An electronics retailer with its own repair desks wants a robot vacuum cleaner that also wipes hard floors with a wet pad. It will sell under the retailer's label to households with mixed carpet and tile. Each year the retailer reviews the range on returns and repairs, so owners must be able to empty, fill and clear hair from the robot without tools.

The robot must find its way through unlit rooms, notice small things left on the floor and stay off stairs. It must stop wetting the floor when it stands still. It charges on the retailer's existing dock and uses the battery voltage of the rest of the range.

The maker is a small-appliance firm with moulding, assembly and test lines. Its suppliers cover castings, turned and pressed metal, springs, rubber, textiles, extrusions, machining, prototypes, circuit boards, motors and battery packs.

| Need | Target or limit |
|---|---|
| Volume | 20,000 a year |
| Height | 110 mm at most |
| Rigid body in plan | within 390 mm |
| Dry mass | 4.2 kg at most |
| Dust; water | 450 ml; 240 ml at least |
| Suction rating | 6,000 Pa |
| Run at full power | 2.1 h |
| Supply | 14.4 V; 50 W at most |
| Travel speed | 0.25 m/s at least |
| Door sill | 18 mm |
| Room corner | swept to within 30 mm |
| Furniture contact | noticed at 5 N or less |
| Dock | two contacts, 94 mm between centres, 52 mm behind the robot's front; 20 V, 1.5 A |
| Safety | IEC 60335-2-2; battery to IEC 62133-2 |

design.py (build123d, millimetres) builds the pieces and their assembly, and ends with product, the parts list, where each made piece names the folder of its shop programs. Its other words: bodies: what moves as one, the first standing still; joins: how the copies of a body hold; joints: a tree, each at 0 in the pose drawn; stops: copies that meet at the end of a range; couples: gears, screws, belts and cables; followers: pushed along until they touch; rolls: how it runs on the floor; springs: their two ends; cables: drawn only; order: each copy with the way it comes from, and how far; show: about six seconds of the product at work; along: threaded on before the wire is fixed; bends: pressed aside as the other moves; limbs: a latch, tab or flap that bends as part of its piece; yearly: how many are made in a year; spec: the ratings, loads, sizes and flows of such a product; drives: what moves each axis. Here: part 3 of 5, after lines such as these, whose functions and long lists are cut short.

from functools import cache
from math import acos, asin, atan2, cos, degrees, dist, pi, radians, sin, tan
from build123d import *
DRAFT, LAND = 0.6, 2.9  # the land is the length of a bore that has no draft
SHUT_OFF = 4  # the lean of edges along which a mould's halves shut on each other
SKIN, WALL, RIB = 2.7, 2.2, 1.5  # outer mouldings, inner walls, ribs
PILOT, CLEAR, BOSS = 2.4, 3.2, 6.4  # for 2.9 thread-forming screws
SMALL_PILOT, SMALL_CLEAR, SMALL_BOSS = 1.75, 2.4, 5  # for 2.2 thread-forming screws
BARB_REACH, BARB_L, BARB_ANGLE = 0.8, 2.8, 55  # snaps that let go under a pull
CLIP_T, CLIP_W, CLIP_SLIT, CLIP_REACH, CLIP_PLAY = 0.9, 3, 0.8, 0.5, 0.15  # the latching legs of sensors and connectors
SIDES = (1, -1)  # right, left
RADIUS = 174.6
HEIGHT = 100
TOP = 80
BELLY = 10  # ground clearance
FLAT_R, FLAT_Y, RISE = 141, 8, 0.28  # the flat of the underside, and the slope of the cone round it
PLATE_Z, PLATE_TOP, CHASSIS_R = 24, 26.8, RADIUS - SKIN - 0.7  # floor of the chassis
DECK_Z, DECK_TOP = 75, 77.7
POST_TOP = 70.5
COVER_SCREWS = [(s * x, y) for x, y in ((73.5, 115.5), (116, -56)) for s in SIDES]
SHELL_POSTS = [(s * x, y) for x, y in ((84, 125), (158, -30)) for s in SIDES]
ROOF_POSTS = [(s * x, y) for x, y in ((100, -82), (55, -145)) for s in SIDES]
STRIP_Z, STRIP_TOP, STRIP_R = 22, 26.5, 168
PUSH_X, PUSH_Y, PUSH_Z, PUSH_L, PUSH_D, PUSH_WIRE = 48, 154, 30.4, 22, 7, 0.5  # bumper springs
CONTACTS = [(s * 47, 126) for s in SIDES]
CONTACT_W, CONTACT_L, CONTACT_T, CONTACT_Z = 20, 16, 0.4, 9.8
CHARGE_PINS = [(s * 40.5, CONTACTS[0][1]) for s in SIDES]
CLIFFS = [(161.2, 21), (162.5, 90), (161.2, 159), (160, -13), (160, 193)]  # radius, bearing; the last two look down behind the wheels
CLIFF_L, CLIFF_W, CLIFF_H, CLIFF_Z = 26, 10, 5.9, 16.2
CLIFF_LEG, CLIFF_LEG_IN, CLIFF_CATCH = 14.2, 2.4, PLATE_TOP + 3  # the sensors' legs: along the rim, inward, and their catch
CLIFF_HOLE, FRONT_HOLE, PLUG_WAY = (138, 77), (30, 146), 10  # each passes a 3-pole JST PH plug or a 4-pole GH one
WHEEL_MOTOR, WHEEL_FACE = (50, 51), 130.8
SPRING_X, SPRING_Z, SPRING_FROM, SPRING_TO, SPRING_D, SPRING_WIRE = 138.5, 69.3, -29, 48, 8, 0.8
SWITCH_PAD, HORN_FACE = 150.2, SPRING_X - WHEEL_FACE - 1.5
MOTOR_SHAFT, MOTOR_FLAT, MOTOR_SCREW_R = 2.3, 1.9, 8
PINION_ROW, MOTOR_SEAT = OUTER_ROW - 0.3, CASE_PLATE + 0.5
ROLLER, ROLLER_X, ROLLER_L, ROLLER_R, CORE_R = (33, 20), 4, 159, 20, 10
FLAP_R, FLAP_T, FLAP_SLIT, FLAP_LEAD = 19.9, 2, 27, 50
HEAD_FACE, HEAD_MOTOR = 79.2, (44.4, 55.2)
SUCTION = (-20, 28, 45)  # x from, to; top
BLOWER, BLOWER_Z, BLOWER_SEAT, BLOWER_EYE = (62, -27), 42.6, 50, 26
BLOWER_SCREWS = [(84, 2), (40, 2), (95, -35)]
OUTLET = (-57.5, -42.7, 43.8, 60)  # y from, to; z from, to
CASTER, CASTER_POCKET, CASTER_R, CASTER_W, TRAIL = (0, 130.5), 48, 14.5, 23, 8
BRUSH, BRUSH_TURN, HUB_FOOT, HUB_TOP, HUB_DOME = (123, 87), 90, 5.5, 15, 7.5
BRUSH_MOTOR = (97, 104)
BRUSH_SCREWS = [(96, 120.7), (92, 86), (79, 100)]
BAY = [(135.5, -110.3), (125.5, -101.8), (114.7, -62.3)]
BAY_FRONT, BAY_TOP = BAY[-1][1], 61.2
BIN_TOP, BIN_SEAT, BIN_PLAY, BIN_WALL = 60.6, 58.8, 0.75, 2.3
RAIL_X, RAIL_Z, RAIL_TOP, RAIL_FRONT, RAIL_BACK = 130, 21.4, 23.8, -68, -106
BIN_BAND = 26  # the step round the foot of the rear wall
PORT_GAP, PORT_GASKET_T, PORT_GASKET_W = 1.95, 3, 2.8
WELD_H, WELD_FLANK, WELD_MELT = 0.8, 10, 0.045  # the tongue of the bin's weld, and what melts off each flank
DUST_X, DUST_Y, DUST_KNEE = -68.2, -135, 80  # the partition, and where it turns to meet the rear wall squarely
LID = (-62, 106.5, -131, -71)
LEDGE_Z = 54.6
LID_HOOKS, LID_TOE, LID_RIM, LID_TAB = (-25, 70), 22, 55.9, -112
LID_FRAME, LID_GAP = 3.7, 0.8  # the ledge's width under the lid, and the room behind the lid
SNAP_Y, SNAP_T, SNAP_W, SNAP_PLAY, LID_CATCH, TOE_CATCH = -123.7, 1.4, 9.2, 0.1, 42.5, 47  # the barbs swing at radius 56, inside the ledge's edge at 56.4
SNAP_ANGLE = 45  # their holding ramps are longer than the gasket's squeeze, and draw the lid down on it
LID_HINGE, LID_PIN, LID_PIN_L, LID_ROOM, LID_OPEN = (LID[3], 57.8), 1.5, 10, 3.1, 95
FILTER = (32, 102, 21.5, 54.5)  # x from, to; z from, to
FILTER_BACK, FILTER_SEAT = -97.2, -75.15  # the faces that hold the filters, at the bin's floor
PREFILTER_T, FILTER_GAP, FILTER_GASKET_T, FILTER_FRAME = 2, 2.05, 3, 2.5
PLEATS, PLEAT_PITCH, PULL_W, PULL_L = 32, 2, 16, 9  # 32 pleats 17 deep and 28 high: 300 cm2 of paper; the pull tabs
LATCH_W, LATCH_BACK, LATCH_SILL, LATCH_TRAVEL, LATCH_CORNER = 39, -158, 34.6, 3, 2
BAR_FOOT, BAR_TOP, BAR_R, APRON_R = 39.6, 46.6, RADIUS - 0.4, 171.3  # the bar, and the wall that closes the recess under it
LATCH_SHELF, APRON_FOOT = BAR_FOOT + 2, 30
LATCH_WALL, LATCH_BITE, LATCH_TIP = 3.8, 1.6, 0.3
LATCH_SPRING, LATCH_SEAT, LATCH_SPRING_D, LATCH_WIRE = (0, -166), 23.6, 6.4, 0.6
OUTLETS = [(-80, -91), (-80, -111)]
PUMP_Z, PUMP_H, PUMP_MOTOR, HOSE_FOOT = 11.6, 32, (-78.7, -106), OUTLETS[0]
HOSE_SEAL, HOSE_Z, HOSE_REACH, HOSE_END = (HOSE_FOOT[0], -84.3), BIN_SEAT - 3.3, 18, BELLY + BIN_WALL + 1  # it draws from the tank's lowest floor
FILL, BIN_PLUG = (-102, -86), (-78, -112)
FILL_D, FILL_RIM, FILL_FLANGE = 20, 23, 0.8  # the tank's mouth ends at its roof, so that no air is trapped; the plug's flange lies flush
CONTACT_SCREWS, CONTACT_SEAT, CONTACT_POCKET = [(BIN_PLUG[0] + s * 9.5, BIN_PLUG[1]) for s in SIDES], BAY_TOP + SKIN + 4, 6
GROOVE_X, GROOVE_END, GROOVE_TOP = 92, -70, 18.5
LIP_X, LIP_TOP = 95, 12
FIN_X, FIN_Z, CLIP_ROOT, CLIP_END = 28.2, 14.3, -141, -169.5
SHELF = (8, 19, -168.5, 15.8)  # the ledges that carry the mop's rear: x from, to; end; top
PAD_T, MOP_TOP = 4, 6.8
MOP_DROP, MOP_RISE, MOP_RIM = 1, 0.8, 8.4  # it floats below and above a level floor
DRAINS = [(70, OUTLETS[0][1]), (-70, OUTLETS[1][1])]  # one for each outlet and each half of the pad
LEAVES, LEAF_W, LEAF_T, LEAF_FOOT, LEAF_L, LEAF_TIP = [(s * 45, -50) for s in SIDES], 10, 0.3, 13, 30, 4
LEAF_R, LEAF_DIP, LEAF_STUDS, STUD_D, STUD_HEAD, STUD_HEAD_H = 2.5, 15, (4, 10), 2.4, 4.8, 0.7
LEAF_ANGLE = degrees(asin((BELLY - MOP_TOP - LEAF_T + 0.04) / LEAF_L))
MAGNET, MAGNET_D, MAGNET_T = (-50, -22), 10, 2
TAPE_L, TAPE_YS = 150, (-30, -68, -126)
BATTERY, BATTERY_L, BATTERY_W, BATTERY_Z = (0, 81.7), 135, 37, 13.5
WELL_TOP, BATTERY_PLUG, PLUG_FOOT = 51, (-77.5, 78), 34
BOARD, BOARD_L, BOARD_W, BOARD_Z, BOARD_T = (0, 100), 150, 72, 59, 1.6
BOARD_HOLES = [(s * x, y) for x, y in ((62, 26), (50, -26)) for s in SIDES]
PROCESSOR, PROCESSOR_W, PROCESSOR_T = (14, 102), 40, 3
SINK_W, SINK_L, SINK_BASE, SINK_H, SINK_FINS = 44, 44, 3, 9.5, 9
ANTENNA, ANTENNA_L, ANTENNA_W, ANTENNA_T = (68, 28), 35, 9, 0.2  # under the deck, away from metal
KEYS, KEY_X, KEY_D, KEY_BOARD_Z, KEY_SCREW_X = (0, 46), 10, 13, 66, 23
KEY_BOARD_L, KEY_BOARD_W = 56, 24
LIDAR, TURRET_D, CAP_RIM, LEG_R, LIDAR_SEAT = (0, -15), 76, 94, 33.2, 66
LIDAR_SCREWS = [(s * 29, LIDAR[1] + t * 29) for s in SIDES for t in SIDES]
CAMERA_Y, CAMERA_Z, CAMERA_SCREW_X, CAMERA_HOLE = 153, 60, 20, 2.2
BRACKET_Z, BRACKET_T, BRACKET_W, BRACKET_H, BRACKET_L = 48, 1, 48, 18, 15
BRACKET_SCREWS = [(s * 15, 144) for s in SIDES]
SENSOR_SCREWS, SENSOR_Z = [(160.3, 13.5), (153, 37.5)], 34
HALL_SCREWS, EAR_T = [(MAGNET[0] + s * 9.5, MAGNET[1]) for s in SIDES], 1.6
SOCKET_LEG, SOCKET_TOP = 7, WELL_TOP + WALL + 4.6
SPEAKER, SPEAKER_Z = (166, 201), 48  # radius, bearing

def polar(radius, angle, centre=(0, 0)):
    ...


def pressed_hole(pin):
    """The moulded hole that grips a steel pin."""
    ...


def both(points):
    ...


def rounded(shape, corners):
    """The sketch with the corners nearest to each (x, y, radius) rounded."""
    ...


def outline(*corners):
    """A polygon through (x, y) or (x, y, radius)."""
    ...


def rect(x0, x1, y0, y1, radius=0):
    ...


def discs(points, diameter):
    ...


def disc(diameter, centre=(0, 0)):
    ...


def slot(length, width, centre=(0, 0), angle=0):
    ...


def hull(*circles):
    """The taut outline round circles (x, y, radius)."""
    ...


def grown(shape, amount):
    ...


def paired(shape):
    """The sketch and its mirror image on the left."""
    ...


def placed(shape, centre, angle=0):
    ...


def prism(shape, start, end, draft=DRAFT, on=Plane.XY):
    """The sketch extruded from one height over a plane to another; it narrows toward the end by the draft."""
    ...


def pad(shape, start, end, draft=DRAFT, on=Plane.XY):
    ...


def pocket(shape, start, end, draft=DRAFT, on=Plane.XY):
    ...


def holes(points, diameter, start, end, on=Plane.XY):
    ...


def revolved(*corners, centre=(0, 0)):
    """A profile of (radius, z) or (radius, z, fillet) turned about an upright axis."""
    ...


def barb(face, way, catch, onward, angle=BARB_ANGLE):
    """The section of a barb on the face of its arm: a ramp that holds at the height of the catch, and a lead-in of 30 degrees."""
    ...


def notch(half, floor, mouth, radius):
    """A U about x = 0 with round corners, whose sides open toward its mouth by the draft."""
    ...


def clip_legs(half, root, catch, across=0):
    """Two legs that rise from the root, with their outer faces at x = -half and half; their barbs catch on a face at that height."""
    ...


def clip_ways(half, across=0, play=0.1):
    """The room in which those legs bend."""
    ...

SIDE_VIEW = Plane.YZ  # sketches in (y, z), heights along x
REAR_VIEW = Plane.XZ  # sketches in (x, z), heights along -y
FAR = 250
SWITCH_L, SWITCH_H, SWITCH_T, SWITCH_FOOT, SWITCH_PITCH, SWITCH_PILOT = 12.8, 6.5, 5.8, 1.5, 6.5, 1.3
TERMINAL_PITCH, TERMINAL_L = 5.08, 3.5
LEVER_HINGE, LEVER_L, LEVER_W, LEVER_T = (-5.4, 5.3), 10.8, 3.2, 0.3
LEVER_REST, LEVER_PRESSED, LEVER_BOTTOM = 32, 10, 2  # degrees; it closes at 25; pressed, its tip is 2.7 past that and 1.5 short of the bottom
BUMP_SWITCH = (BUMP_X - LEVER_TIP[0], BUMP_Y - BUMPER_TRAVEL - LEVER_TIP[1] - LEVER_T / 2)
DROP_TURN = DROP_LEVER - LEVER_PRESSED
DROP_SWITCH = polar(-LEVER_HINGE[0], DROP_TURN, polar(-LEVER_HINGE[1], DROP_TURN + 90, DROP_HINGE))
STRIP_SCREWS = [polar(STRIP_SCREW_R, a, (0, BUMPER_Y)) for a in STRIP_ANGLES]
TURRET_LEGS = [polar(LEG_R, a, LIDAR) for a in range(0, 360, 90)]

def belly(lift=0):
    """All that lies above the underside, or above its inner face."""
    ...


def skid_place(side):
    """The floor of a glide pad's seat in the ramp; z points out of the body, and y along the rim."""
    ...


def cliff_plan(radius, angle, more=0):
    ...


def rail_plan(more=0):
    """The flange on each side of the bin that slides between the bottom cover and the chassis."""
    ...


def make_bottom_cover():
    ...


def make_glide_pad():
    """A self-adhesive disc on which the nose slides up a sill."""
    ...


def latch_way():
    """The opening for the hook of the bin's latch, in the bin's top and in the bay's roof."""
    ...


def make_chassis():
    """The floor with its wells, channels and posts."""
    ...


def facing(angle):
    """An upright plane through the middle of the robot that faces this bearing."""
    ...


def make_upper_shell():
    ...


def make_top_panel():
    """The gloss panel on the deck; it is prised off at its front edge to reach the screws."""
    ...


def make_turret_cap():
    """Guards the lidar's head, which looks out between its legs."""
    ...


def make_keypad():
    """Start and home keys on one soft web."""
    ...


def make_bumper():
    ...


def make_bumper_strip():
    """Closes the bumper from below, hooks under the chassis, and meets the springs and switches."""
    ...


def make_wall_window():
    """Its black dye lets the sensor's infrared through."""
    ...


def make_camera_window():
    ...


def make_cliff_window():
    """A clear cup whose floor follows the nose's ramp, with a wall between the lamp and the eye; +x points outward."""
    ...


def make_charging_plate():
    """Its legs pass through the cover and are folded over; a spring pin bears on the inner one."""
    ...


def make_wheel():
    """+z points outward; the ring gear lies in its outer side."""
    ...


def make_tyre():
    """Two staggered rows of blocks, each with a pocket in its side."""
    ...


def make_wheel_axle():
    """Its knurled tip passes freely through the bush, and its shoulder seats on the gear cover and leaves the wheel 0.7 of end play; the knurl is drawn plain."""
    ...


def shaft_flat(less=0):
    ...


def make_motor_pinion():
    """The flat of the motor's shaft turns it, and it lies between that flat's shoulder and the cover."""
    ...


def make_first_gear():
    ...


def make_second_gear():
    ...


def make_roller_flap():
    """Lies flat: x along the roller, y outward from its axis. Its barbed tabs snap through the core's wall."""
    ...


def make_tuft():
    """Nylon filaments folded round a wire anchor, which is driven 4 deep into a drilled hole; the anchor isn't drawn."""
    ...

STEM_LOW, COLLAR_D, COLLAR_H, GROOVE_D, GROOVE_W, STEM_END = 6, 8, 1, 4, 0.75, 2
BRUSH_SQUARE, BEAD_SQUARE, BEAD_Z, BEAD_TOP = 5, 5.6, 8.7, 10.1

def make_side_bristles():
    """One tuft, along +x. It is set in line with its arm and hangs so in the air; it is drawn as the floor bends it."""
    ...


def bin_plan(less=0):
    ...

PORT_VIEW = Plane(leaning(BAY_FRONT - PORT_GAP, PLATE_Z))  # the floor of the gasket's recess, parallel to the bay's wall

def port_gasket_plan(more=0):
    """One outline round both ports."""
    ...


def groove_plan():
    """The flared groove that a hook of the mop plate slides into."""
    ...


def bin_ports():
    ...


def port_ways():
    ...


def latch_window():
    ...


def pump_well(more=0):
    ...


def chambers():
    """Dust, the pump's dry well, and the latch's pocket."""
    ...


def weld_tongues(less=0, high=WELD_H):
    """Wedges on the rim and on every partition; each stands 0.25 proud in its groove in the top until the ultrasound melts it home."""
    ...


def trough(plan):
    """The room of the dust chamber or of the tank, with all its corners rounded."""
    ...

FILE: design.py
def make_bin():
    x0, x1, foot, _ = FILTER
    rib, root = 1.3, 0.9  # ribs at their top, and what the draft adds at the floor
    hump = prism(paired(grown(groove_plan(), BIN_WALL)), 0, GROOVE_TOP + BIN_WALL)
    dust, *wells = chambers()
    with BuildPart() as room:
        add([trough(bin_plan(BIN_WALL) & grown(dust, 0.5)), trough(bin_plan(BIN_WALL) - grown(dust, 0.4 + rib))])
        add(hump, mode=Mode.SUBTRACT)
        # dry well of the pump, and the latch's pocket
        walls = Sketch() + [grown(well, rib + root) - well for well in wells]
        pocket(walls, BELLY, BIN_SEAT)
        # the filters' slot, and the frame that they seal on behind the clean chamber
        sides = rect(x0 - 2.2, x1 + 2.2, FILTER_BACK - 2.2, -60) - rect(x0 + 3.3, x1 - 3.3, -FAR, 0)
        pocket(sides - rect(x0, x1, FILTER_BACK, FILTER_SEAT) - rect(x0, x1, FILTER_SEAT + 2.2, 0), BELLY, BIN_SEAT)
        pocket(rect(x0 - 1, x1 + 1, FILTER_SEAT, FILTER_SEAT + 2.2), BELLY, foot + 3.3)
        pocket(Sketch() + [rect(x0 - 1, x1 + 1, FILTER_BACK + y, FILTER_BACK + y + 2) for y in (1.2, 17)], BELLY, foot - 0.02)
        pocket(rect(-1, 1, LATCH_SPRING[1] - 10, LATCH_BACK + 1) + rect(-4, 4, LATCH_SPRING[1] - 1, LATCH_SPRING[1] + 1), BELLY, LATCH_SEAT)
        pocket(disc(4.6, LATCH_SPRING), BELLY, LATCH_SEAT + 3)
    with BuildPart() as tub:
        pad(bin_plan(), BIN_TOP, 5)
        add(belly(), mode=Mode.INTERSECT)
        pad(rect(-88.5, DUST_X + 0.5, -122, -83, 4), 17, PUMP_Z - 2.2, 3)  # pad with the two water outlets
        pad(rect(-17.8, 17.8, -140.3, -116.7, 7), BELLY + 3, BELLY - 0.8, 15)  # sliding pad for the mop
        pad(paired(rail_plan()), RAIL_Z, RAIL_TOP, 0)
        add(room.part, mode=Mode.SUBTRACT)
        pocket(pump_well(-0.5), 20, PUMP_Z)
        pocket(bin_plan(1), BIN_TOP, BIN_SEAT, 0)
        add(weld_tongues())
        pocket(lid_recess(1.7), BIN_SEAT, LEDGE_Z - 1.6, 0)
        pocket(rect(-BAY[0][0] - 2, BAY[0][0] + 2, -FAR, -100) - disc(2 * RADIUS - 1.5), BIN_BAND, 5, -DRAFT)
        pocket(slot(28, 12, (0, -126)) - slot(25.6, 9.6, (0, -126)), BELLY - 1, BELLY - 0.3, 0)
        holes(OUTLETS, 3.7, 0, PUMP_Z)
        holes(OUTLETS, 5.5, 0, PUMP_Z - 1.6)
        # grooves and catches for the mop
        pocket(paired(groove_plan()), 5, GROOVE_TOP)
        lip = outline((GROOVE_END + 0.5, BELLY), (GROOVE_END + 0.5, LIP_TOP), (-84, LIP_TOP), (-88, BELLY + 0.6), (-88, BELLY))
        add([prism(lip, s * (GROOVE_X - 0.5), s * LIP_X, 0, SIDE_VIEW) for s in SIDES])
        catches = paired(rect(FIN_X, FIN_X + 2, -166, -146) + rect(FIN_X - 1.3, FIN_X + 1, -166, -163))
        add([prism(plan, 21, low) - belly(1) for plan, low in ((catches, FIN_Z), (rect(-22, 22, -165.5, -163.3), SHELF[3] - 0.1))])
        shelf = outline((-163.5, FIN_Z), (-163.5, SHELF[3]), (SHELF[2] + 0.9, SHELF[3]), (SHELF[2], FIN_Z + 0.6), (SHELF[2], FIN_Z))
        add([prism(shelf, s * SHELF[0], s * SHELF[1], 0, SIDE_VIEW) for s in SIDES])
        for radius in (174.6, 176.6, 178.6):  # finger grip, as steps that the ledges' slides pass
            z = BELLY + RISE * (radius - FLAT_R)
            add(revolved((radius - 0.1, z), (radius + 1.8, z), (radius + 1.8, z + 1.5), (radius - 0.1, z + 1.5), centre=(0, FLAT_Y)) & prism(rect(-24, 24, -FAR, 0), TOP, 0))
        # latch window, air ports, and the notch for the hose's seal
        add(latch_window(), mode=Mode.SUBTRACT)
        add(port_ways(), mode=Mode.SUBTRACT)
        pocket(port_gasket_plan(0.3), -2, 0, 2, PORT_VIEW)
        pocket(placed(rect(-3.7, 3.7, -0.5, 3.5), HOSE_SEAL), BIN_TOP, 2 * HOSE_Z - BIN_SEAT)
    return tub.part


def lid_plan(more=0):
    return rect(LID[0] - more, LID[1] + more, LID[2] - more, LID[3] + more, max(3 + more, 0.5))


def lid_recess(more=0):
    """With room in front for the lid to stand open."""
    return rect(LID[0] - 0.3 - more, LID[1] + 0.3 + more, LID[2] - LID_GAP - more, LID[3] + LID_ROOM + more, 0.8 + more)


def lid_ends():
    """(x of an end of the lid, the way outward)."""
    return (LID[1], 1), (LID[0], -1)


def at_snaps(section):
    """The section in (y, z) at each of the lid's snaps, between flanks that close in downward."""
    return [prism(section, -FAR, FAR, 0, SIDE_VIEW) & prism(rect(x - 6, x + 6, -FAR, 0), LEDGE_Z, LID_CATCH - 1, SHUT_OFF) for x in LID_HOOKS]

def make_bin_top():
    """Welded on: closes the tank, and frames the lid with a sunken ledge."""
    scoop = rect(LID[1] - 5, LID[1] + 11, LID_TAB - 10, LID_TAB + 10, 4)  # for a finger under the lid's tab
    contacts = lambda more: placed(rect(-6 - more, 6 + more, -3.5 - more, 3.5 + more), BIN_PLUG)
    with BuildPart() as top:
        pad(bin_plan(1.1), BIN_SEAT, BIN_TOP, 0)
        pad(lid_recess(1.6) + grown(scoop, 1.6), BIN_SEAT, LEDGE_Z - 1.6)
        pad(contacts(1.6), BIN_SEAT, BIN_TOP - CONTACT_POCKET)
        pad(Sketch() + [rect(x + way, x + way * 5.2, LID_HINGE[0] - 2, LID_HINGE[0] + 2) for x, way in lid_ends()], BIN_SEAT, LID_HINGE[1] - 2)
        pocket(lid_recess() + scoop, BIN_TOP, LEDGE_Z)
        pocket(lid_plan(-LID_FRAME), LEDGE_Z, LEDGE_Z - 1.6, 0)
        # the snaps' catches lean toward the hinge, a little more than the barbs' arc, and so lead them in; the toe's catch is upright
        edge, nose = LID[2] + LID_FRAME, SNAP_Y - SNAP_PLAY
        ramp = outline((edge, LEDGE_Z), (edge - 1.8, LEDGE_Z), (nose - 1.8, LID_CATCH), (nose, LID_CATCH))
        add(at_snaps(ramp))
        pad(rect(LID_TOE - 5, LID_TOE + 5, LID[3] - LID_FRAME, LID[3] - 2), LEDGE_Z - 1.6, TOE_CATCH)
        pad(rect(FILTER[0] + 3.1, FILTER[1] - 3.1, LID[3] - LID_FRAME, LID[3] - 2), LEDGE_Z - 1.6, FILTER[3] - 3.3, 0)  # head of the filters' frame
        pad(disc(3, (PUMP_MOTOR[0], PUMP_MOTOR[1] + 4.5)), BIN_SEAT, PUMP_Z + PUMP_H)  # holds the pump down
        pocket(disc(FILL_RIM + 1, FILL), BIN_TOP, BIN_TOP - FILL_FLANGE)
        pocket(disc(FILL_D, FILL), BIN_TOP - FILL_FLANGE, BIN_SEAT)
        pocket(contacts(0.02), BIN_TOP, BIN_TOP - 4)
        pocket(latch_way() + placed(rect(-5.98, 5.98, -2, 2), BIN_PLUG), BIN_TOP - CONTACT_POCKET, BIN_TOP, 0)
        for x, way in lid_ends():
            holes([LID_HINGE], pressed_hole(LID_PIN), x, x + way * 6, SIDE_VIEW)
        add(weld_tongues(WELD_MELT, WELD_H + 0.1), mode=Mode.SUBTRACT)
    return top.part


def lid_hooks():
    """(x, y of the outer face, way that the barb points, height of its catch): the toe under the hinged edge, which snaps in once and swings clear as the lid opens, and the two snaps."""
    return [(LID_TOE, LID[3] - LID_FRAME - SNAP_PLAY, 1, TOE_CATCH)] + [(x, SNAP_Y, -1, LID_CATCH) for x in LID_HOOKS]


def make_bin_lid():
    """The door of the dust chamber. Its tab peels two snaps of 7 N open in turn, which bend 1 (1.1% strain); its bead presses the gasket with 10 N in all."""
    knuckle = LID_HINGE[1] - LID_RIM
    with BuildPart() as lid:
        pad(lid_plan(), BIN_TOP, LID_RIM + 1)
        pocket(lid_plan(-2.4), LID_RIM, BIN_SEAT, 0)
        pad(lid_plan(-1) - lid_plan(-2.2), LID_RIM + 1, LID_RIM, 0)
        pad(rect(LID[1] - 2, LID[1] + 5, LID_TAB - 8, LID_TAB + 8, 1.5), BIN_TOP, BIN_SEAT, 0)
        pad(Sketch() + [rect(x - 0.8, x + 0.8, FILTER_BACK + 0.2, FILTER_SEAT - 4) for x in (FILTER[0] + 8, FILTER[1] - 8)], BIN_SEAT, FILTER[3] + 0.05)  # hold the filters down
        for x, way in lid_ends():
            pad(rect(x - way * 8, x, LID[3] - 4, LID[3]), BIN_TOP, LID_RIM + 1)
            pad(placed(disc(2 * knuckle + 0.2) & rect(-knuckle, knuckle, -knuckle, knuckle), LID_HINGE), x - way * 0.1, x - way * 7, 0, SIDE_VIEW)
            holes([LID_HINGE], LID_PIN + 0.15, x, x + way * (5.2 - LID_PIN_L - 0.1), SIDE_VIEW)
        for x, y, way, catch in lid_hooks():
            pad(rect(x - 5, x + 5, y - way * (SNAP_T + 0.2), y + (2 if way > 0 else -1)), BIN_SEAT, LID_RIM)
            pad(rect(x - SNAP_W / 2, x + SNAP_W / 2, y - way * SNAP_T, y), LID_RIM, catch - BARB_L)
            pad(barb(y, way, catch, -1, SNAP_ANGLE), x - 4, x + 4, 0, SIDE_VIEW)
    return lid.part


def make_lid_gasket():
    """Soft EPDM sponge, 15 kPa at a third squeezed, as are the port's and the filter's gaskets."""
    with BuildPart() as gasket:
        pad(lid_plan(0.1) - lid_plan(-3.3), 0, 2, 0)
    return gasket.part


def make_port_gasket():
    """Seals the bin's two air ports to the chassis; it loads the latch with 11 N."""
    with BuildPart() as gasket:
        pad(port_gasket_plan() - bin_ports(), 0, PORT_GASKET_T, 0)
    return gasket.part


def filter_plan(less=0):
    x0, x1, z0, z1 = FILTER
    return rect(x0 + 0.1 + less, x1 - 0.1 - less, z0 + less, z1 - less)


def make_filter_gasket():
    """Bonded to the filter's frame, and squeezed by a third."""
    with BuildPart() as gasket:
        pad(filter_plan() - filter_plan(FILTER_FRAME), 0, FILTER_GASKET_T, 0)
    return gasket.part


def make_hose_seal():
    """Fills the notch by which the hose leaves the pump's dry well."""
    with BuildPart() as seal:
        pad(rect(-4, 4, -3.6, 3.6) - disc(3.7), 0, 3, 0)
    return seal.part


def make_inlet_flap():
    """Hangs behind the inlet; the air bends it open."""
    with BuildPart() as flap:
        pad(rect(SUCTION[0] - 1, SUCTION[1] + 1, PLATE_Z - 0.5, SUCTION[2] + 6, 3), 0, 0.5, 0)
    return flap.part


def make_fill_plug():
    """A cup with a bead that holds it in, a bar to pull it by, and a vent in its floor."""
    r, floor, foot = FILL_D / 2, -2.4, -3.6
    with BuildPart() as plug:
        pad(disc(FILL_RIM), 0, FILL_FLANGE, 0)
        add(revolved((0, 0), (r + 0.3, 0), (r + 0.25, -1.1), (r + 0.6, -1.6), (r - 0.3, foot), (0, foot)))
        pocket(disc(FILL_D - 3.6), FILL_FLANGE, floor, 2)
        pad(rect(1 - r, r - 1, -0.9, 0.9), floor, FILL_FLANGE, 2)
        holes([(0, 3.5)], 1.1, foot, floor)
    return plug.part


def make_bin_latch():
    """Its bar is pressed down to draw the hook out of the bay's roof; a ramp of 30 degrees lets the bin in."""
    half, back = LATCH_W / 2, LATCH_BACK - 0.3
    body = rect(-half - 2.4, half + 2.4, -FAR, back) & disc(2 * APRON_R)
    hollow = rect(-half - 0.3, half + 0.3, -FAR, back - LATCH_WALL, 3)
    with BuildPart() as bar:
        pad(disc(2 * BAR_R) & rect(-FAR, FAR, -FAR, back - 5), LATCH_SHELF, BAR_FOOT)
        pad((disc(2 * BAR_R) - disc(2 * BAR_R - 2 * WALL)) & rect(-FAR, FAR, -FAR, back), LATCH_SHELF, BAR_TOP)
        add(prism(notch(half - 0.2, BAR_FOOT, LATCH_SHELF, LATCH_CORNER - 0.3) + notch(half - 0.2, BAR_TOP, LATCH_SHELF, 0.5), 0, FAR, 0, REAR_VIEW), mode=Mode.INTERSECT)
    with BuildPart() as latch:
        pad(body - hollow, LATCH_SHELF, BIN_SEAT)
        pad(body, LATCH_SHELF, LATCH_SEAT + LATCH_TRAVEL)
        pocket(hollow & disc(2 * APRON_R - 2 * RIB), LATCH_SEAT, BAR_FOOT)  # the spring's room, behind the apron
        pocket(rect(-half + 2, half - 2, -FAR, LATCH_SPRING[1]), LATCH_SEAT, APRON_FOOT)
        add(bar.part)
        pad(disc(4.4, LATCH_SPRING), BAR_FOOT, BAR_FOOT - 3)
        rear, tip = back - LATCH_WALL, BAY_TOP + LATCH_BITE
        hook = outline((back - 0.17, BIN_SEAT), (back - 0.2, BAY_TOP - 0.2), (rear + 0.22 + LATCH_TIP, tip), (rear + 0.22, tip), (rear + 0.17, BIN_SEAT))
        add(prism(hook, -9, 9, 0, SIDE_VIEW) & prism(rect(-8, 8, -FAR, 0), BIN_SEAT, TOP))
    return latch.part


# ---------------------------------------------------------------- mop


def mop_plan(less=0):
    half = [(103 - less, -5.5 - less, 10), (103 - less, -44.5 - less, 4), (137 - less, -44.5 - less, 10), (170 - less, -113), (170, -FAR)]
    plan = outline(*half, *[(-c[0], *c[1:]) for c in half[::-1]]) & disc(2 * (RADIUS - less))
    return rounded(plan, [(s * 154, -81, 28) for s in SIDES])


def tape_plan(more=0):
    return rect(-TAPE_L / 2 - more, TAPE_L / 2 + more, -8 - more, 8 + more, 2)


def leaf_studs():
    return [(x, y + ahead) for x, y in LEAVES for ahead in LEAF_STUDS]


def tongue_ways():
    """The windows through which the undersides of the mop plate's tongues are moulded."""
    tongue = SHELF[3] + MOP_DROP
    return prism(paired(rect(SHELF[0] + 0.8, SHELF[1] - 0.8, -FAR, -165.7)), tongue, PAD_T, -SHUT_OFF) & prism(disc(2 * RADIUS - 5), PAD_T, tongue)


def mop_moulding():
    """The plate with plain studs, as it leaves the mould."""
    arm_out, arm_t, arm_top = FIN_X - 1.5, 2.2, FIN_Z - MOP_RISE - 0.1
    hook, tongue = LIP_TOP + MOP_DROP, SHELF[3] + MOP_DROP
    with BuildPart() as plate:
        pad(mop_plan(0.4), PAD_T, MOP_TOP, 0)
        pocket(paired(rect(arm_out - arm_t - 1.1, 49, -FAR, -160) + rect(arm_out - arm_t - 1.1, arm_out + 2.4, -161, CLIP_ROOT) + rect(91.8, 95.4, -87, -72)), PAD_T, MOP_TOP, 0)
        for y in TAPE_YS:
            pocket(placed(tape_plan(0.3), (0, y)), PAD_T, PAD_T + 0.8, 0)
        # each of the pump's outlets drips into a cup, whose channel falls to a drain of its own
        for cup, drain in zip(OUTLETS, DRAINS):
            channel = lambda more: disc(7 + 2 * more, cup) + rect(cup[0], drain[0], cup[1] - 1.5 - more, cup[1] + 1.5 + more) + disc(6 + 2 * more, drain)
            fall = outline((cup[0] - 5, MOP_TOP - 0.9), (drain[0] + 5, MOP_TOP - 1.5), (drain[0] + 5, BELLY), (cup[0] - 5, BELLY))
            pad(channel(1.3), MOP_TOP, MOP_RIM, 0)
            add(prism(channel(0), MOP_RIM, PAD_T) & prism(fall, 0, FAR, 0, REAR_VIEW), mode=Mode.SUBTRACT)
        holes(DRAINS, 4, PAD_T, MOP_TOP)
        # the magnet's seat, the rib that ends the float, and the leaf springs' studs
        pad(disc(MAGNET_D + 2.8, MAGNET) + rect(-7, 7, -127, -125), MOP_TOP, MOP_RIM, 0)
        holes([MAGNET], MAGNET_D + 0.1, MOP_RIM, MOP_RIM - MAGNET_T)
        pad(discs(leaf_studs(), STUD_D), MOP_TOP, MOP_TOP + LEAF_T + STUD_HEAD_H * (STUD_HEAD / STUD_D) ** 2, 0)
        # hooks that slide into the bin's grooves
        pad(paired(rect(95.4, 97.8, -86, GROOVE_END - 0.2)), MOP_TOP, hook + 2.4)
        add([prism(outline((-85.5, hook), (-76.5, hook), (-73.5, hook + 1.5), (-73.5, hook + 2.4), (-85.5, hook + 2.4)), s * 92.6, s * 96.5, 0, SIDE_VIEW) for s in SIDES])
        # rear block between the two clips, with the ribs that they stop on
        ring = disc(2 * RADIUS - 1.6) - disc(2 * RADIUS - 5.6)
        pad(ring & rect(-arm_out, arm_out, -FAR, 0), MOP_TOP, tongue + 1.5)
        pad(ring & rect(-arm_out, arm_out, -FAR, 0), MOP_TOP, PAD_T, 0)
        pad(paired(rect(arm_out - arm_t - 3.8, arm_out - arm_t - 2, -172, -150)), MOP_TOP, arm_top)
        # tongues that hang its rear on the bin's ledges
        add(tongue_ways(), mode=Mode.SUBTRACT)
        add([prism(outline((-172.3, tongue), (-166.8, tongue), (-165.9, tongue + 0.9), (-165.9, tongue + 1.5), (-172.3, tongue + 1.5)), s * (SHELF[0] + 1), s * (SHELF[1] - 1), 0, SIDE_VIEW) for s in SIDES])
        # clips: arm, stem, ribbed button and barb
        button = rect(32, 34.6, CLIP_END, CLIP_END + 7.1) + [rect(34, 35.6, CLIP_END + y, CLIP_END + y + 1.1) for y in (0, 2, 4, 6)]
        add(prism(paired(rect(arm_out - arm_t, arm_out, -168.4, -136) + rect(arm_out - 1, 33, -168.4, -166.6)), MOP_TOP, arm_top) - belly(-MOP_RISE - 0.1))
        pad(paired(button), MOP_TOP, 16)
        pad(paired(outline((arm_out - 1.9, -162.8), (arm_out + 1.1, -162.8), (arm_out + 1.1, -162.2), (arm_out - 0.2, -159.5), (arm_out - 1.9, -159.5))), arm_top - 1, 17.1)
    return plate.part


def make_mop_plate():
    """With the studs staked over the leaf springs."""
    head = MOP_TOP + LEAF_T
    with BuildPart() as plate:
        add(mop_moulding())
        holes(leaf_studs(), STUD_HEAD, head, BELLY)
        pad(discs(leaf_studs(), STUD_HEAD), head, head + STUD_HEAD_H, 0)
    return plate.part


def make_mop_spring():
    """A leaf that trails from its foot and slides under the bin; the two press the pad down with 4 N."""
    knee = polar(LEAF_L, 180 - LEAF_ANGLE)
    tip = polar(LEAF_TIP, 180 + LEAF_DIP, knee)
    under = [(LEAF_FOOT, 0), (0, 0, LEAF_R + LEAF_T), (*knee, LEAF_R), tip]
    crown = polar(LEAF_T / cos(radians(LEAF_ANGLE + LEAF_DIP) / 2), 90 + (LEAF_DIP - LEAF_ANGLE) / 2, knee)
    over = [polar(LEAF_T, 90 + LEAF_DIP, tip), (*crown, LEAF_R + LEAF_T), (LEAF_T * tan(radians(LEAF_ANGLE) / 2), LEAF_T, LEAF_R), (LEAF_FOOT, LEAF_T)]
    with BuildPart() as leaf:
        pad(outline(*(under + over)[::-1]), -LEAF_W / 2, LEAF_W / 2, 0, SIDE_VIEW)
        holes([(0, y) for y in LEAF_STUDS], STUD_D + 0.1, 0, LEAF_T)
    return leaf.part


def make_mop_pad():
    with BuildPart() as cloth:
        pad(mop_plan(), 0, PAD_T, 0)
    return cloth.part


# ---------------------------------------------------------------- boards and bracket


def make_main_board():
    with BuildPart() as board:
        pad(rect(-BOARD_L / 2, BOARD_L / 2, -BOARD_W / 2, BOARD_W / 2, 4), 0, BOARD_T, 0)
        holes(BOARD_HOLES, CLEAR, 0, BOARD_T)
    return board.part


def make_key_board():
    with BuildPart() as board:
        pad(rect(-KEY_BOARD_L / 2, KEY_BOARD_L / 2, -KEY_BOARD_W / 2, KEY_BOARD_W / 2, 2), 0, BOARD_T, 0)
        holes([(s * KEY_SCREW_X, 0) for s in SIDES], 2.7, 0, BOARD_T)
    return board.part


def sink_section():
    pitch = (SINK_W - RIB) / (SINK_FINS - 1)
    fins = [rect(k * pitch - SINK_W / 2, k * pitch - SINK_W / 2 + RIB, 0, SINK_H) for k in range(SINK_FINS)]
    return rect(-SINK_W / 2, SINK_W / 2, 0, SINK_BASE) + fins


def make_heat_sink():
    with BuildPart() as sink:
        pad(sink_section(), -SINK_L / 2, SINK_L / 2, 0, SIDE_VIEW)
    return sink.part


def make_camera_bracket():
    """Its foot lies on z = 0, and its upright faces +y at y = 0."""
    t = BRACKET_T
    with BuildPart() as bracket:
        pad(outline((-BRACKET_L, 0), (0, 0, 2 * t), (0, BRACKET_H), (-t, BRACKET_H), (-t, t, t), (-BRACKET_L, t)), -BRACKET_W / 2, BRACKET_W / 2, 0, SIDE_VIEW)
        holes([(x, y - CAMERA_Y) for x, y in BRACKET_SCREWS], CLEAR, 0, t)
        holes([(s * CAMERA_SCREW_X, CAMERA_Z - BRACKET_Z) for s in SIDES], CAMERA_HOLE, 0, t, REAR_VIEW)
    return bracket.part


# ---------------------------------------------------------------- springs and bought parts


def make_coil(outer, wire, length):
    with BuildPart() as coil:
        pad(disc(outer) - disc(outer - 2 * wire), 0, length, 0)
    return coil.part


LATCH_SPRING_L = BAR_FOOT - LATCH_SEAT


def make_wheel_spring():
    return make_coil(SPRING_D, SPRING_WIRE, SPRING_TO - SPRING_FROM)


def make_bumper_spring():
    return make_coil(PUSH_D, PUSH_WIRE, PUSH_L)


def make_latch_spring():
    return make_coil(LATCH_SPRING_D, LATCH_WIRE, LATCH_SPRING_L)


@cache
def make_screw(d, length, head, high, pointed=True):
    """Pan head with a cross recess."""
    tip = [(0, -length), (0.1 * d, -length), (d / 2, 0.8 * d - length)] if pointed else [(0, -length), (0.4 * d, -length), (d / 2, 0.1 * d - length)]
    with BuildPart() as screw:
        add(revolved(*tip, (d / 2, 0), (head / 2, 0), (head / 2, high, 0.45 * high), (0, high)))
        pocket(rect(-d / 2, d / 2, -0.12 * d, 0.12 * d) + rect(-0.12 * d, 0.12 * d, -d / 2, d / 2), high, 0.4 * high, 0)
    return screw.part


@cache
def make_dowel(d, length):
    """The end that is pressed into plastic has a straight knurl, 0.2 over size; it is drawn plain."""
    with BuildPart() as pin:
        pad(disc(d), 0, length, 0)
        chamfer(pin.edges().filter_by(GeomType.CIRCLE), 0.3)
    return pin.part


@cache
def make_bush(bore, outside, length):
    with BuildPart() as bush:
        pad(disc(outside) - disc(bore), 0, length, 0)
        chamfer(bush.edges().filter_by(GeomType.CIRCLE), 0.3)
    return bush.part


def make_felt_ring():
    with BuildPart() as ring:
        pad(disc(18) - disc(8.2), 0, 1.5, 0)
    return ring.part


def make_clip():
    with BuildPart() as clip:
        pad(disc(9) - disc(GROOVE_D) - outline((0, -1.3), (5, -2.6), (5, 2.6), (0, 1.3)), 0, 0.7, 0)
    return clip.part


def motor_can(diameter, length):
    """A brushed motor's can below z = 0, with its boss and two M2.5 holes."""
    with BuildPart() as can:
        pad(disc(diameter), 0, -length, 0)
        fillet(can.edges().filter_by(GeomType.CIRCLE), 0.9)
        pad(disc(10), 0, 1.8, 0)
        holes([(0, 0)], MOTOR_SHAFT + 0.04, 2, -3)
        holes([(s * MOTOR_SCREW_R, 0) for s in SIDES], 2.5, 0, -3.6)
    return can.part


def make_wheel_motor():
    """With the Hall board and the cap of the magnet disc on its tail."""
    with BuildPart() as motor:
        add(motor_can(32, 19.5))
        pad(disc(28), -19.5, -21.5, 0)
        pad(disc(15), -21.5, -25.5, 0)
    return motor.part


def make_roller_motor():
    with BuildPart() as motor:
        add(motor_can(27.7, 37.8))
        pad(disc(10), -37.8, -40.3, 0)
        pad(Sketch() + [rect(s * 9.1 - 0.2, s * 9.1 + 0.2, -1.4, 1.4) for s in SIDES], -37.8, -42.8, 0)
    return motor.part


def make_motor_shaft(length):
    with BuildPart() as shaft:
        pad(disc(MOTOR_SHAFT), -2.9, length, 0)
        chamfer(shaft.edges().group_by(Axis.Z)[-1], 0.2)
        pocket(shaft_flat(), PINION_ROW, length, 0)
    return shaft.part


def make_brush_drive():
    with BuildPart() as drive:
        pad(hull((*BRUSH, 11), (*BRUSH_MOTOR, 13.3)), PLATE_TOP, PLATE_TOP + 13, 0)
        pad(Sketch() + [hull((*screw, 3.8), (*BRUSH_MOTOR, 6)) for screw in BRUSH_SCREWS] - discs(BRUSH_SCREWS, CLEAR), PLATE_TOP, PLATE_TOP + WALL, 0)
        pad(disc(24.4, BRUSH_MOTOR), PLATE_TOP + 13, PLATE_TOP + 34, 0)
        pad(disc(7, BRUSH_MOTOR), PLATE_TOP + 34, PLATE_TOP + 35.5, 0)
        pad(disc(16.6, BRUSH), PLATE_TOP, 16, 0)
        holes([BRUSH], 7.3, 16, PLATE_TOP + 6)
    return drive.part


def make_brush_shaft():
    half, bead = BRUSH_SQUARE / 2, BEAD_SQUARE / 2
    with BuildPart() as shaft:
        pad(disc(7.2), HUB_TOP, PLATE_TOP + 5.9, 0)
        pad(rect(-half, half, -half, half), HUB_TOP, BEAD_TOP, 0.5)
        pad(rect(-bead, bead, -bead, bead), BEAD_TOP, BEAD_Z, 20)
    return shaft.part


def make_blower():
    """Scroll with its inlet below, its outlet toward +x, and the motor on top."""
    y0, y1, z0, z1 = OUTLET
    scroll = (BLOWER[0] - 1.5, BLOWER[1] - 1.5)
    with BuildPart() as blower:
        pad(disc(59, scroll), BLOWER_Z, z1 + 1, 0)
        pad(rect(y0, y1, z0, z1, 2), scroll[0], 100, 0, SIDE_VIEW)
        pad(Sketch() + [hull((*screw, 3.8), (*BLOWER, 8)) for screw in BLOWER_SCREWS] - discs(BLOWER_SCREWS, CLEAR), BLOWER_SEAT, BLOWER_SEAT + WALL, 0)
        pad(disc(30, BLOWER), z1 + 1, z1 + 11, 0)
        pocket(disc(56, scroll), BLOWER_Z + 1.4, z1 - 0.4, 0)
        pocket(rect(y0 + 1.2, y1 - 1.2, z0 + 1.2, z1 - 1.2, 1), scroll[0], 100, 0, SIDE_VIEW)
        holes([BLOWER], BLOWER_EYE, BLOWER_Z, BLOWER_Z + 2)
        holes([BLOWER], 4.1, z1 - 1, z1 + 8)
    return blower.part


def make_impeller():
    low, high = BLOWER_Z + 2.4, OUTLET[3] - 1.4
    with BuildSketch() as blades, PolarLocations(17.5, 9):
        Rectangle(14, 0.9, rotation=-42)
    with BuildPart() as impeller:
        pad(disc(48) - disc(27), low, low + 1, 0)
        pad(blades.sketch, low + 1, high - 1.2, 0)
        pad(disc(48), high - 1.2, high, 0)
        pad(disc(4), high, OUTLET[3] + 7.9, 0)
    return impeller.part


def make_lidar():
    """The base, with the belt's housing and the motor on the left."""
    ears = [(x - LIDAR[0], y - LIDAR[1]) for x, y in LIDAR_SCREWS]
    with BuildPart() as base:
        pad(hull((0, 0, 34), (-48, 0, 12.5)), LIDAR_SEAT - 4, DECK_Z - 2.2, 0)
        pad(Sketch() + [hull((*ear, 4), (0, 0, 10)) for ear in ears] - discs(ears, CLEAR), LIDAR_SEAT - 2, LIDAR_SEAT, 0)
        pad(disc(24.4, (-48, 0)), LIDAR_SEAT - 4, LIDAR_SEAT - 16, 0)
        holes([(0, 0)], 30.1, LIDAR_SEAT, DECK_Z)
    return base.part


def make_lidar_head():
    with BuildPart() as head:
        add(revolved((0, LIDAR_SEAT + 0.1), (15, LIDAR_SEAT + 0.1), (15, DECK_Z - 1.5), (28.5, DECK_Z - 1.5), (28.5, HEIGHT - 3.3, 2), (0, HEIGHT - 3.3)))
        holes([(10, 90)], 7.5, -30, -20, REAR_VIEW)  # lens
        holes([(-12, 90)], 5, -30, -20, REAR_VIEW)  # laser
    return head.part


def make_processor():
    """A core board with castellated edges, under its shield."""
    half = PROCESSOR_W / 2
    with BuildPart() as module:
        pad(rect(-half, half, -half, half), 0, 1, 0)
        pad(rect(1.5 - half, half - 1.5, 1.5 - half, half - 1.5, 1), 1, PROCESSOR_T, 0)
    return module.part


def make_antenna():
    """A self-adhesive foil for Wi-Fi and Bluetooth."""
    with BuildPart() as antenna:
        pad(rect(-ANTENNA_L / 2, ANTENNA_L / 2, -ANTENNA_W / 2, ANTENNA_W / 2, 1), 0, ANTENNA_T, 0)
    return antenna.part


def make_camera():
    """Two lenses, the illuminator and the dock receiver look toward +y."""
    with BuildPart() as camera:
        pad(rect(-31, 31, -7, 7, 3), 0, -7, 0, REAR_VIEW)
        pad(discs([(s * 22, 0) for s in SIDES], 9) + discs([(s * 6, 0) for s in SIDES], 5), -7, -10, 0, REAR_VIEW)
        holes([(s * 22, 0) for s in SIDES], 5, -10, -9.4, REAR_VIEW)
        holes([(s * CAMERA_SCREW_X, 0) for s in SIDES], 2, 0, -5, REAR_VIEW)
    return camera.part


def make_wall_sensor():
    with BuildPart() as sensor:
        pad(hull(*[(*screw, 3) for screw in SENSOR_SCREWS]) - discs(SENSOR_SCREWS, SMALL_CLEAR), SENSOR_Z, SENSOR_Z + 2, 0)
        pad(rect(155.5, 163, 17.5, 38, 1), SENSOR_Z + 1, 60, 0)
        holes([(22, 52), (32, 52)], 5.5, 163, 161, SIDE_VIEW)
    return sensor.part


def make_cliff_sensor():
    """Lies along x, with +y toward the robot's middle; its two legs latch in the chassis."""
    with BuildPart() as sensor:
        pad(cliff_plan(0, 90, -1.7), CLIFF_H, CLIFF_H - 1.4)
        pad(cliff_plan(0, 90, -0.6), CLIFF_H, PLATE_Z - CLIFF_Z, 0)
        pad(discs(both([(5, 0)]), 4), CLIFF_H - 1.4, CLIFF_H - 2.3, 0)
        pad(rect(-CLIFF_LEG, CLIFF_LEG, CLIFF_LEG_IN - CLIP_W / 2, CLIFF_LEG_IN + CLIP_W / 2), CLIFF_H, CLIFF_H + 1, 0)
        clip_legs(CLIFF_LEG, CLIFF_H + 1, CLIFF_CATCH - CLIFF_Z, CLIFF_LEG_IN)
    return sensor.part


def make_mop_sensor():
    """A Hall switch at the foot of a stem, just above the bottom cover."""
    with BuildPart() as sensor:
        pad(rect(-12.5, 12.5, -6.5, 6.5, 2) - discs([(x - MAGNET[0], 0) for x, _ in HALL_SCREWS], SMALL_CLEAR), PLATE_Z - EAR_T, PLATE_Z, 0)
        pad(disc(PLUG_WAY - 0.3), PLATE_Z, PLATE_Z + 1.5, 10)  # the spigot that locates it
        pad(rect(-3, 3, -4, 4, 1), BELLY + SKIN + 0.5, PLATE_Z - EAR_T, 0)
    return sensor.part


def make_magnet():
    with BuildPart() as magnet:
        pad(disc(MAGNET_D), 0, MAGNET_T, 0)
        chamfer(magnet.edges().filter_by(GeomType.CIRCLE), 0.2)
    return magnet.part


def make_battery():
    with BuildPart() as pack:
        pad(rect(-BATTERY_W / 2, BATTERY_W / 2, 0, BATTERY_W, 9), -BATTERY_L / 2, BATTERY_L / 2, 0, SIDE_VIEW)
    return pack.part


def make_battery_socket():
    """Its head rests on the roof of the well, and its two legs latch under that roof; z points down from the head's top, and the wires come from +x."""
    roof = SOCKET_TOP - WELL_TOP
    with BuildPart() as socket:
        pad(rect(-SOCKET_LEG, SOCKET_LEG, -6, 6, 0.5), 0, roof - WALL, 0)
        pocket(clip_ways(SOCKET_LEG), 1, roof, 0)
        pad(rect(-4.5, 4.5, -6, 6), roof - WALL, roof + 6, 0)
        pocket(rect(-3.5, 1.5, -5, 5), roof + 6, roof, 0)
        clip_legs(SOCKET_LEG, 1, roof)
    return socket.part


def make_battery_plug():
    with BuildPart() as plug:
        pad(rect(-6, 6, -4.5, 2.5, 0.5), PLUG_FOOT, WELL_TOP - 6, 0)
        pad(rect(-2, 2, 2.5, 4.5), PLUG_FOOT + 4, WELL_TOP - 6, 0)  # its catch
        pad(rect(-5.01, 5.01, -3.51, 1.51), WELL_TOP - 6, WELL_TOP - 0.5, 0)
    return plug.part


def make_charge_pin():
    """A spring pin at its working height. Its barrel is knurled and pressed in until its collar bears under the chassis; the knurl is drawn plain."""
    tip = BELLY + SKIN + CONTACT_T
    with BuildPart() as pin:
        add(revolved((0, tip), (1, tip, 0.6), (1, 16), (2, 16), (2, PLATE_Z - 1.2), (3, PLATE_Z - 1.2), (3, PLATE_Z), (2, PLATE_Z), (2, PLATE_TOP + 2), (0, PLATE_TOP + 2)))
    return pin.part


def make_pump():
    """Its two outlets point down and key it; its barbed inlet points up, and is drawn plain."""
    with BuildPart() as pump:
        pad(rect(-85.4, -72, -117.5, -85.5, 3), PUMP_Z, PUMP_Z + 14, 0)
        pad(disc(13, PUMP_MOTOR), PUMP_Z + 14, PUMP_Z + PUMP_H, 0)
        pad(discs(OUTLETS, 3.5), PUMP_Z, PUMP_Z - 1.5, 0)
        pad(disc(2.9, HOSE_FOOT), PUMP_Z + 14, PUMP_Z + 20, 0)
        holes(OUTLETS, 1.4, PUMP_Z - 2, PUMP_Z + 5.4)
        holes([HOSE_FOOT], 1.4, PUMP_Z, PUMP_Z + 20)
        pocket(rect(HOSE_FOOT[0] - 0.7, HOSE_FOOT[0] + 0.7, OUTLETS[1][1], OUTLETS[0][1]), PUMP_Z + 4, PUMP_Z + 5.4, 0)
    return pump.part


def make_hose():
    """From the pump over the wall of its well to 1 above the tank's lowest floor."""
    x, y = HOSE_FOOT
    with BuildPart() as hose:
        with BuildLine() as way:
            FilletPolyline((x, y, PUMP_Z + 14), (x, y, HOSE_Z), (x, y + HOSE_REACH, HOSE_Z), (x, y + HOSE_REACH, HOSE_END), radius=6.5)
        with BuildSketch(Plane.XY.offset(PUMP_Z + 14)), Locations(HOSE_FOOT):
            Circle(2)
            Circle(1.25, mode=Mode.SUBTRACT)
        sweep(path=way.line)
    return hose.part


def make_spring_contacts():
    """Two bowed leaves that the bin slides under, on a block whose face lies on z = 0 and whose flange is screwed to the bay's roof."""
    seat = CONTACT_SEAT - BAY_TOP
    with BuildPart() as block:
        pad(rect(-5.9, 5.9, -3.4, 3.4), 0, seat, 0)
        pad(rect(-12.5, 12.5, -3.4, 3.4, 2) - discs([(x - BIN_PLUG[0], 0) for x, _ in CONTACT_SCREWS], SMALL_CLEAR), seat, seat + EAR_T, 0)
        add([prism(disc(9, (0, 4.5 - BAY_TOP + BIN_TOP)) & rect(-4, 4, -1, 0), s * 2, s * 4, 0, SIDE_VIEW) for s in SIDES])
    return block.part


def make_bin_contacts():
    """Two pads in a block whose face lies on z = 0, and whose legs latch under its pocket in the bin's top."""
    with BuildPart() as block:
        pad(rect(-5.9, 5.9, -3.4, 3.4), 0, 4, 0)
        pocket(clip_ways(5.9), 0.8, 4, 0)
        clip_legs(5.9, 0.8, CONTACT_POCKET)
    return block.part


def make_filter():
    x0, x1, z0, z1 = FILTER
    back, front = FILTER_BACK + PREFILTER_T, FILTER_SEAT - FILTER_GAP
    first, pull = (x0 + x1 - (PLEATS - 1) * PLEAT_PITCH) / 2, (x0 + x1) / 2 - 1
    with BuildPart() as element:
        pad(grown(rect(x0 + 0.2, x1 - 0.2, back, front), (z1 - BELLY) * tan(radians(DRAFT))), z1, z0)
        pocket(filter_plan(FILTER_FRAME), 0, FAR, 0, REAR_VIEW)
        pad(Sketch() + [rect(first + PLEAT_PITCH * k - 0.3, first + PLEAT_PITCH * k + 0.3, back + 0.5, front - 0.5) for k in range(PLEATS)], z0 + 1, z1 - 1, 0)
        pad(rect(pull - PULL_W, pull, FILTER_BACK - PULL_L, back + 3, 2), z1, z1 + 1.2, 0)
    return element.part


def make_prefilter():
    x0, x1, z0, z1 = FILTER
    with BuildSketch() as mesh, Locations(((x0 + x1) / 2, (z0 + z1) / 2)), GridLocations(7.3, 7.2, 9, 4):
        Rectangle(6.3, 6.2)
    with BuildPart() as screen:
        pad(filter_plan() - mesh.sketch, 0, PREFILTER_T, 0)
        pad(rect((x0 + x1) / 2 + 1, (x0 + x1) / 2 + 1 + PULL_W, z1 - 1.4, z1 - 0.2), PREFILTER_T, PREFILTER_T + PULL_L, 0)  # pull tab
    return screen.part


def make_tape():
    with BuildPart() as tape:
        pad(tape_plan(), 0, 0.4, 0)
    return tape.part


def make_switch_case():
    top, middle = SWITCH_H - SWITCH_FOOT, SWITCH_T / 2
    plan = rect(-SWITCH_L / 2, SWITCH_L / 2, -SWITCH_FOOT, top)
    with BuildPart() as case:
        pad(plan, 0, SWITCH_T, 0)
        chamfer(case.edges().filter_by(Axis.Z), 0.4)
        holes(both([(SWITCH_PITCH / 2, 0)]), 2, 0, SWITCH_T)
        holes([LEVER_HINGE], 1.3, middle - LEVER_W / 2 - 0.1, middle + LEVER_W / 2 + 0.1)
        pocket(plan - grown(plan, -0.2), SWITCH_T - 1.2, SWITCH_T - 1.05, 0)  # joint of case and cover
    return case.part

def make_switch_lever():
    with BuildPart() as lever:
        pad(placed(disc(1.2) + rect(0, LEVER_L, -LEVER_T / 2, LEVER_T / 2), LEVER_HINGE, LEVER_REST), (SWITCH_T - LEVER_W) / 2, (SWITCH_T + LEVER_W) / 2, 0)
    return lever.part


def make_switch_terminals():
    """Common, normally open and normally closed, from -x."""
    with BuildPart() as tabs:
        pad(Sketch() + [rect(k * TERMINAL_PITCH - 0.25, k * TERMINAL_PITCH + 0.25, -SWITCH_FOOT - TERMINAL_L, -SWITCH_FOOT) for k in (-1, 0, 1)], SWITCH_T / 2 - 0.6, SWITCH_T / 2 + 0.6, 0)
    return tabs.part


SPEAKER_D = 28  # outside diameter
SPEAKER_H = 5  # depth over all
SPEAKER_RIM = 2  # width of the gasket on the rim
SPEAKER_RIM_H = 0.6  # gasket thickness
SPEAKER_TRAY = 2.6  # basket depth, gasket's face to floor
SPEAKER_FLOOR = 22  # diameter of the basket's floor
SPEAKER_CUP = 13.5  # magnet cup diameter
SPEAKER_VENT = 2.2  # vents in the floor


def make_speaker_basket():
    a, b, g = SPEAKER_D / 2 - SPEAKER_RIM - 0.8, SPEAKER_FLOOR / 2, -SPEAKER_RIM_H
    with BuildPart() as basket:
        with BuildSketch(Plane.XZ):  # 0.5 mm sheet, pressed to a tray with a flat rim
            with BuildLine():
                Polyline((0, -SPEAKER_TRAY), (b, -SPEAKER_TRAY), (a, g), (SPEAKER_D / 2, g), (SPEAKER_D / 2, g - 0.5), (a + 0.5, g - 0.5), (b + 0.4, -SPEAKER_TRAY - 0.5), (0, -SPEAKER_TRAY - 0.5), close=True)
            make_face()
        revolve(axis=Axis.Z)
        with PolarLocations((SPEAKER_CUP + SPEAKER_FLOOR) / 4, 6):
            Cylinder(SPEAKER_VENT / 2, 100, mode=Mode.SUBTRACT)
        with Locations((0, 0, -SPEAKER_H)):
            Cylinder(SPEAKER_CUP / 2, SPEAKER_H - SPEAKER_TRAY, align=(Align.CENTER, Align.CENTER, Align.MIN))  # the magnet in its cup
        fillet(basket.edges().group_by(Axis.Z)[0], 0.5)
    return basket.part


def make_speaker_cone():
    a, g, c = SPEAKER_D / 2 - SPEAKER_RIM, -SPEAKER_RIM_H, SPEAKER_CUP * 0.36
    roll, low = 0.07 * SPEAKER_D, -SPEAKER_TRAY + 0.6
    with BuildPart() as cone:
        with BuildSketch(Plane.XZ):  # rim, roll, cone and dome: one curve drawn twice, 0.25 mm apart
            with BuildLine():
                for up in (0, 0.25):
                    Line((a - 0.02, g + up), (a - 0.8, g + up))
                    ThreePointArc((a - 0.8, g + up), (a - 0.8 - roll / 2, g + up + 0.1 * roll), (a - 0.8 - roll, g + up))
                    Line((a - 0.8 - roll, g + up), (c, low + up))
                    ThreePointArc((c, low + up), (c / 2, low + up + 0.19 * c), (0, low + up + 0.25 * c))
                Line((a - 0.02, g), (a - 0.02, g + 0.25))
                Line((0, low + 0.25 * c), (0, low + 0.25 * c + 0.25))
            make_face()
        revolve(axis=Axis.Z)
    return cone.part


def make_speaker_gasket():
    with BuildPart() as gasket:
        Cylinder(SPEAKER_D / 2, SPEAKER_RIM_H, align=(Align.CENTER, Align.CENTER, Align.MAX))
        Cylinder(SPEAKER_D / 2 - SPEAKER_RIM, SPEAKER_RIM_H, align=(Align.CENTER, Align.CENTER, Align.MAX), mode=Mode.SUBTRACT)
    return gasket.part


def make_speaker_terminals():
    wide = (SPEAKER_FLOOR - SPEAKER_CUP) / 2 - 0.6
    with BuildPart() as terminals:
        with Locations((0, -(SPEAKER_FLOOR + SPEAKER_CUP) / 4, -SPEAKER_TRAY - 0.5)):
            Box(SPEAKER_CUP * 0.38, wide, 0.6, align=(Align.CENTER, Align.CENTER, Align.MAX))
        with Locations((-SPEAKER_CUP * 0.1, -(SPEAKER_FLOOR + SPEAKER_CUP) / 4, -SPEAKER_TRAY - 1.1), (SPEAKER_CUP * 0.1, -(SPEAKER_FLOOR + SPEAKER_CUP) / 4, -SPEAKER_TRAY - 1.1)):
            Cylinder(min(wide, SPEAKER_CUP * 0.2) * 0.4, 0.2, align=(Align.CENTER, Align.CENTER, Align.MAX))  # solder
    return terminals.part


# ---------------------------------------------------------------- places


def across(side, x, centre, turn=0):
    """On an axis along x through centre (y, z): z points outward on that side, and x points at turn."""
    return Plane((side * x, *centre), x_dir=(0, *polar(1, turn)), z_dir=(side, 0, 0)).location


def in_case(side, depth, centre, turn=0):
    return across(side, WHEEL_FACE + depth, centre, turn)


def in_head(depth, centre, turn=0):
    return across(-1, HEAD_FACE + depth, centre, turn)


def above(point, z, turn=0):
    return Location((*point, z), (0, 0, turn))


def below(point, z):
    return Location((*point, z), (180, 0, 0))


def along_y(x, y, z):
    return Location((x, y, z), (-90, 0, 0))


def drop_switch(side):
    return across(1, SWITCH_PAD if side > 0 else -SWITCH_PAD - SWITCH_T, DROP_SWITCH, DROP_TURN)


def bump_switch(side):
    """The left one lies turned over, so that both levers point outward."""
    return Location((side * BUMP_SWITCH[0], BUMP_SWITCH[1], PLATE_TOP + (side < 0) * SWITCH_T), (0, 90 - 90 * side, 0))


def cliff_place(radius, angle):
    return above(polar(radius, angle), CLIFF_Z, angle)


HOME = Location()
ROLLER_PLACE = Location((ROLLER_X, *ROLLER), (FLAP_LEAD, 0, 0))
ROLLER_END = ROLLER_X + ROLLER_L / 2
SPEAKER_PLACE = facing(SPEAKER[1]).location * Location((0, PLATE_TOP, SPEAKER[0]), (DRAFT, 0, 0)) * Pos(0, SPEAKER_Z - PLATE_TOP)
CASTER_AXLE = (CASTER[1] - TRAIL, CASTER_R)

if __name__ == "__main__":
    screw, short_screw, long_screw = [make_screw(2.9, length, 5.5, 2.4) for length in (9.5, 8, 19)]
    small_screw, tiny_screw = [make_screw(2.2, length, 4.2, 1.8) for length in (9.5, 6.5)]
    motor_screw, camera_screw = make_screw(2.5, 5, 5, 2.1, False), make_screw(2, 5, 4, 1.6, False)
    switch_screw = make_screw(1.6, 10, 3, 1.3)
    wheel, tyre, axle, wheel_spring = make_wheel(), make_tyre(), make_wheel_axle(), make_wheel_spring()
    wheel_motor, wheel_shaft = make_wheel_motor(), make_motor_shaft(10.7)
    pinion, first_gear, second_gear = make_motor_pinion(), make_first_gear(), make_second_gear()
    switch, lever, terminals = make_switch_case(), make_switch_lever(), make_switch_terminals()
    flap, tuft, side_bristles, mop_spring = make_roller_flap(), make_tuft(), make_side_bristles(), make_mop_spring()
    cliff_window, cliff_sensor, charging_plate, tape = make_cliff_window(), make_cliff_sensor(), make_charging_plate(), make_tape()

    assembly = Compound(children=[
        HOME * make_chassis(),  # Chassis-1
        HOME * make_bottom_cover(),  # Bottom cover-1
        HOME * make_upper_shell(),  # Upper shell-1
        HOME * make_top_panel(),  # Top panel-1
        above(LIDAR, 0) * make_turret_cap(),  # Turret cap-1
        above(KEYS, 0) * make_keypad(),  # Keypad-1
        *[below(p, PLATE_Z - 2) * screw for p in COVER_SCREWS],  # Cover screw
        *[above(p, POST_TOP + 2) * screw for p in SHELL_POSTS + ROOF_POSTS],  # Shell screw
        *[below(p, DECK_Z) * small_screw for p in TURRET_LEGS],  # Turret screw
        *[above(p, CONTACT_Z) * charging_plate for p in CONTACTS],  # Charging plate
        *[skid_place(s) * make_glide_pad() for s in SIDES],  # Glide pad
        *[above(p, 0) * make_charge_pin() for p in CHARGE_PINS],  # Charge pin
        *[cliff_place(*c) * cliff_window for c in CLIFFS],  # Cliff window
        *[cliff_place(*c) * Rot(0, 0, 90) * cliff_sensor for c in CLIFFS],  # Cliff sensor
        above(MAGNET, 0) * make_mop_sensor(),  # Mop sensor-1
        *[below(p, PLATE_Z - EAR_T) * small_screw for p in HALL_SCREWS],  # Hall screw
        HOME * make_bumper(),  # Bumper-1
        HOME * make_bumper_strip(),  # Bumper strip-1
        HOME * make_wall_window(),  # Wall window-1
        HOME * make_camera_window(),  # Camera window-1
        *[below(p, STRIP_Z + 2) * small_screw for p in STRIP_SCREWS],  # Strip screw
        *[along_y(s * PUSH_X, PUSH_Y - PUSH_L, PUSH_Z) * make_bumper_spring() for s in SIDES],  # Bumper spring
        *[bump_switch(s) * switch for s in SIDES],  # Bump switch
        *[bump_switch(s) * lever for s in SIDES],  # Bump lever
        *[bump_switch(s) * terminals for s in SIDES],  # Bump terminals
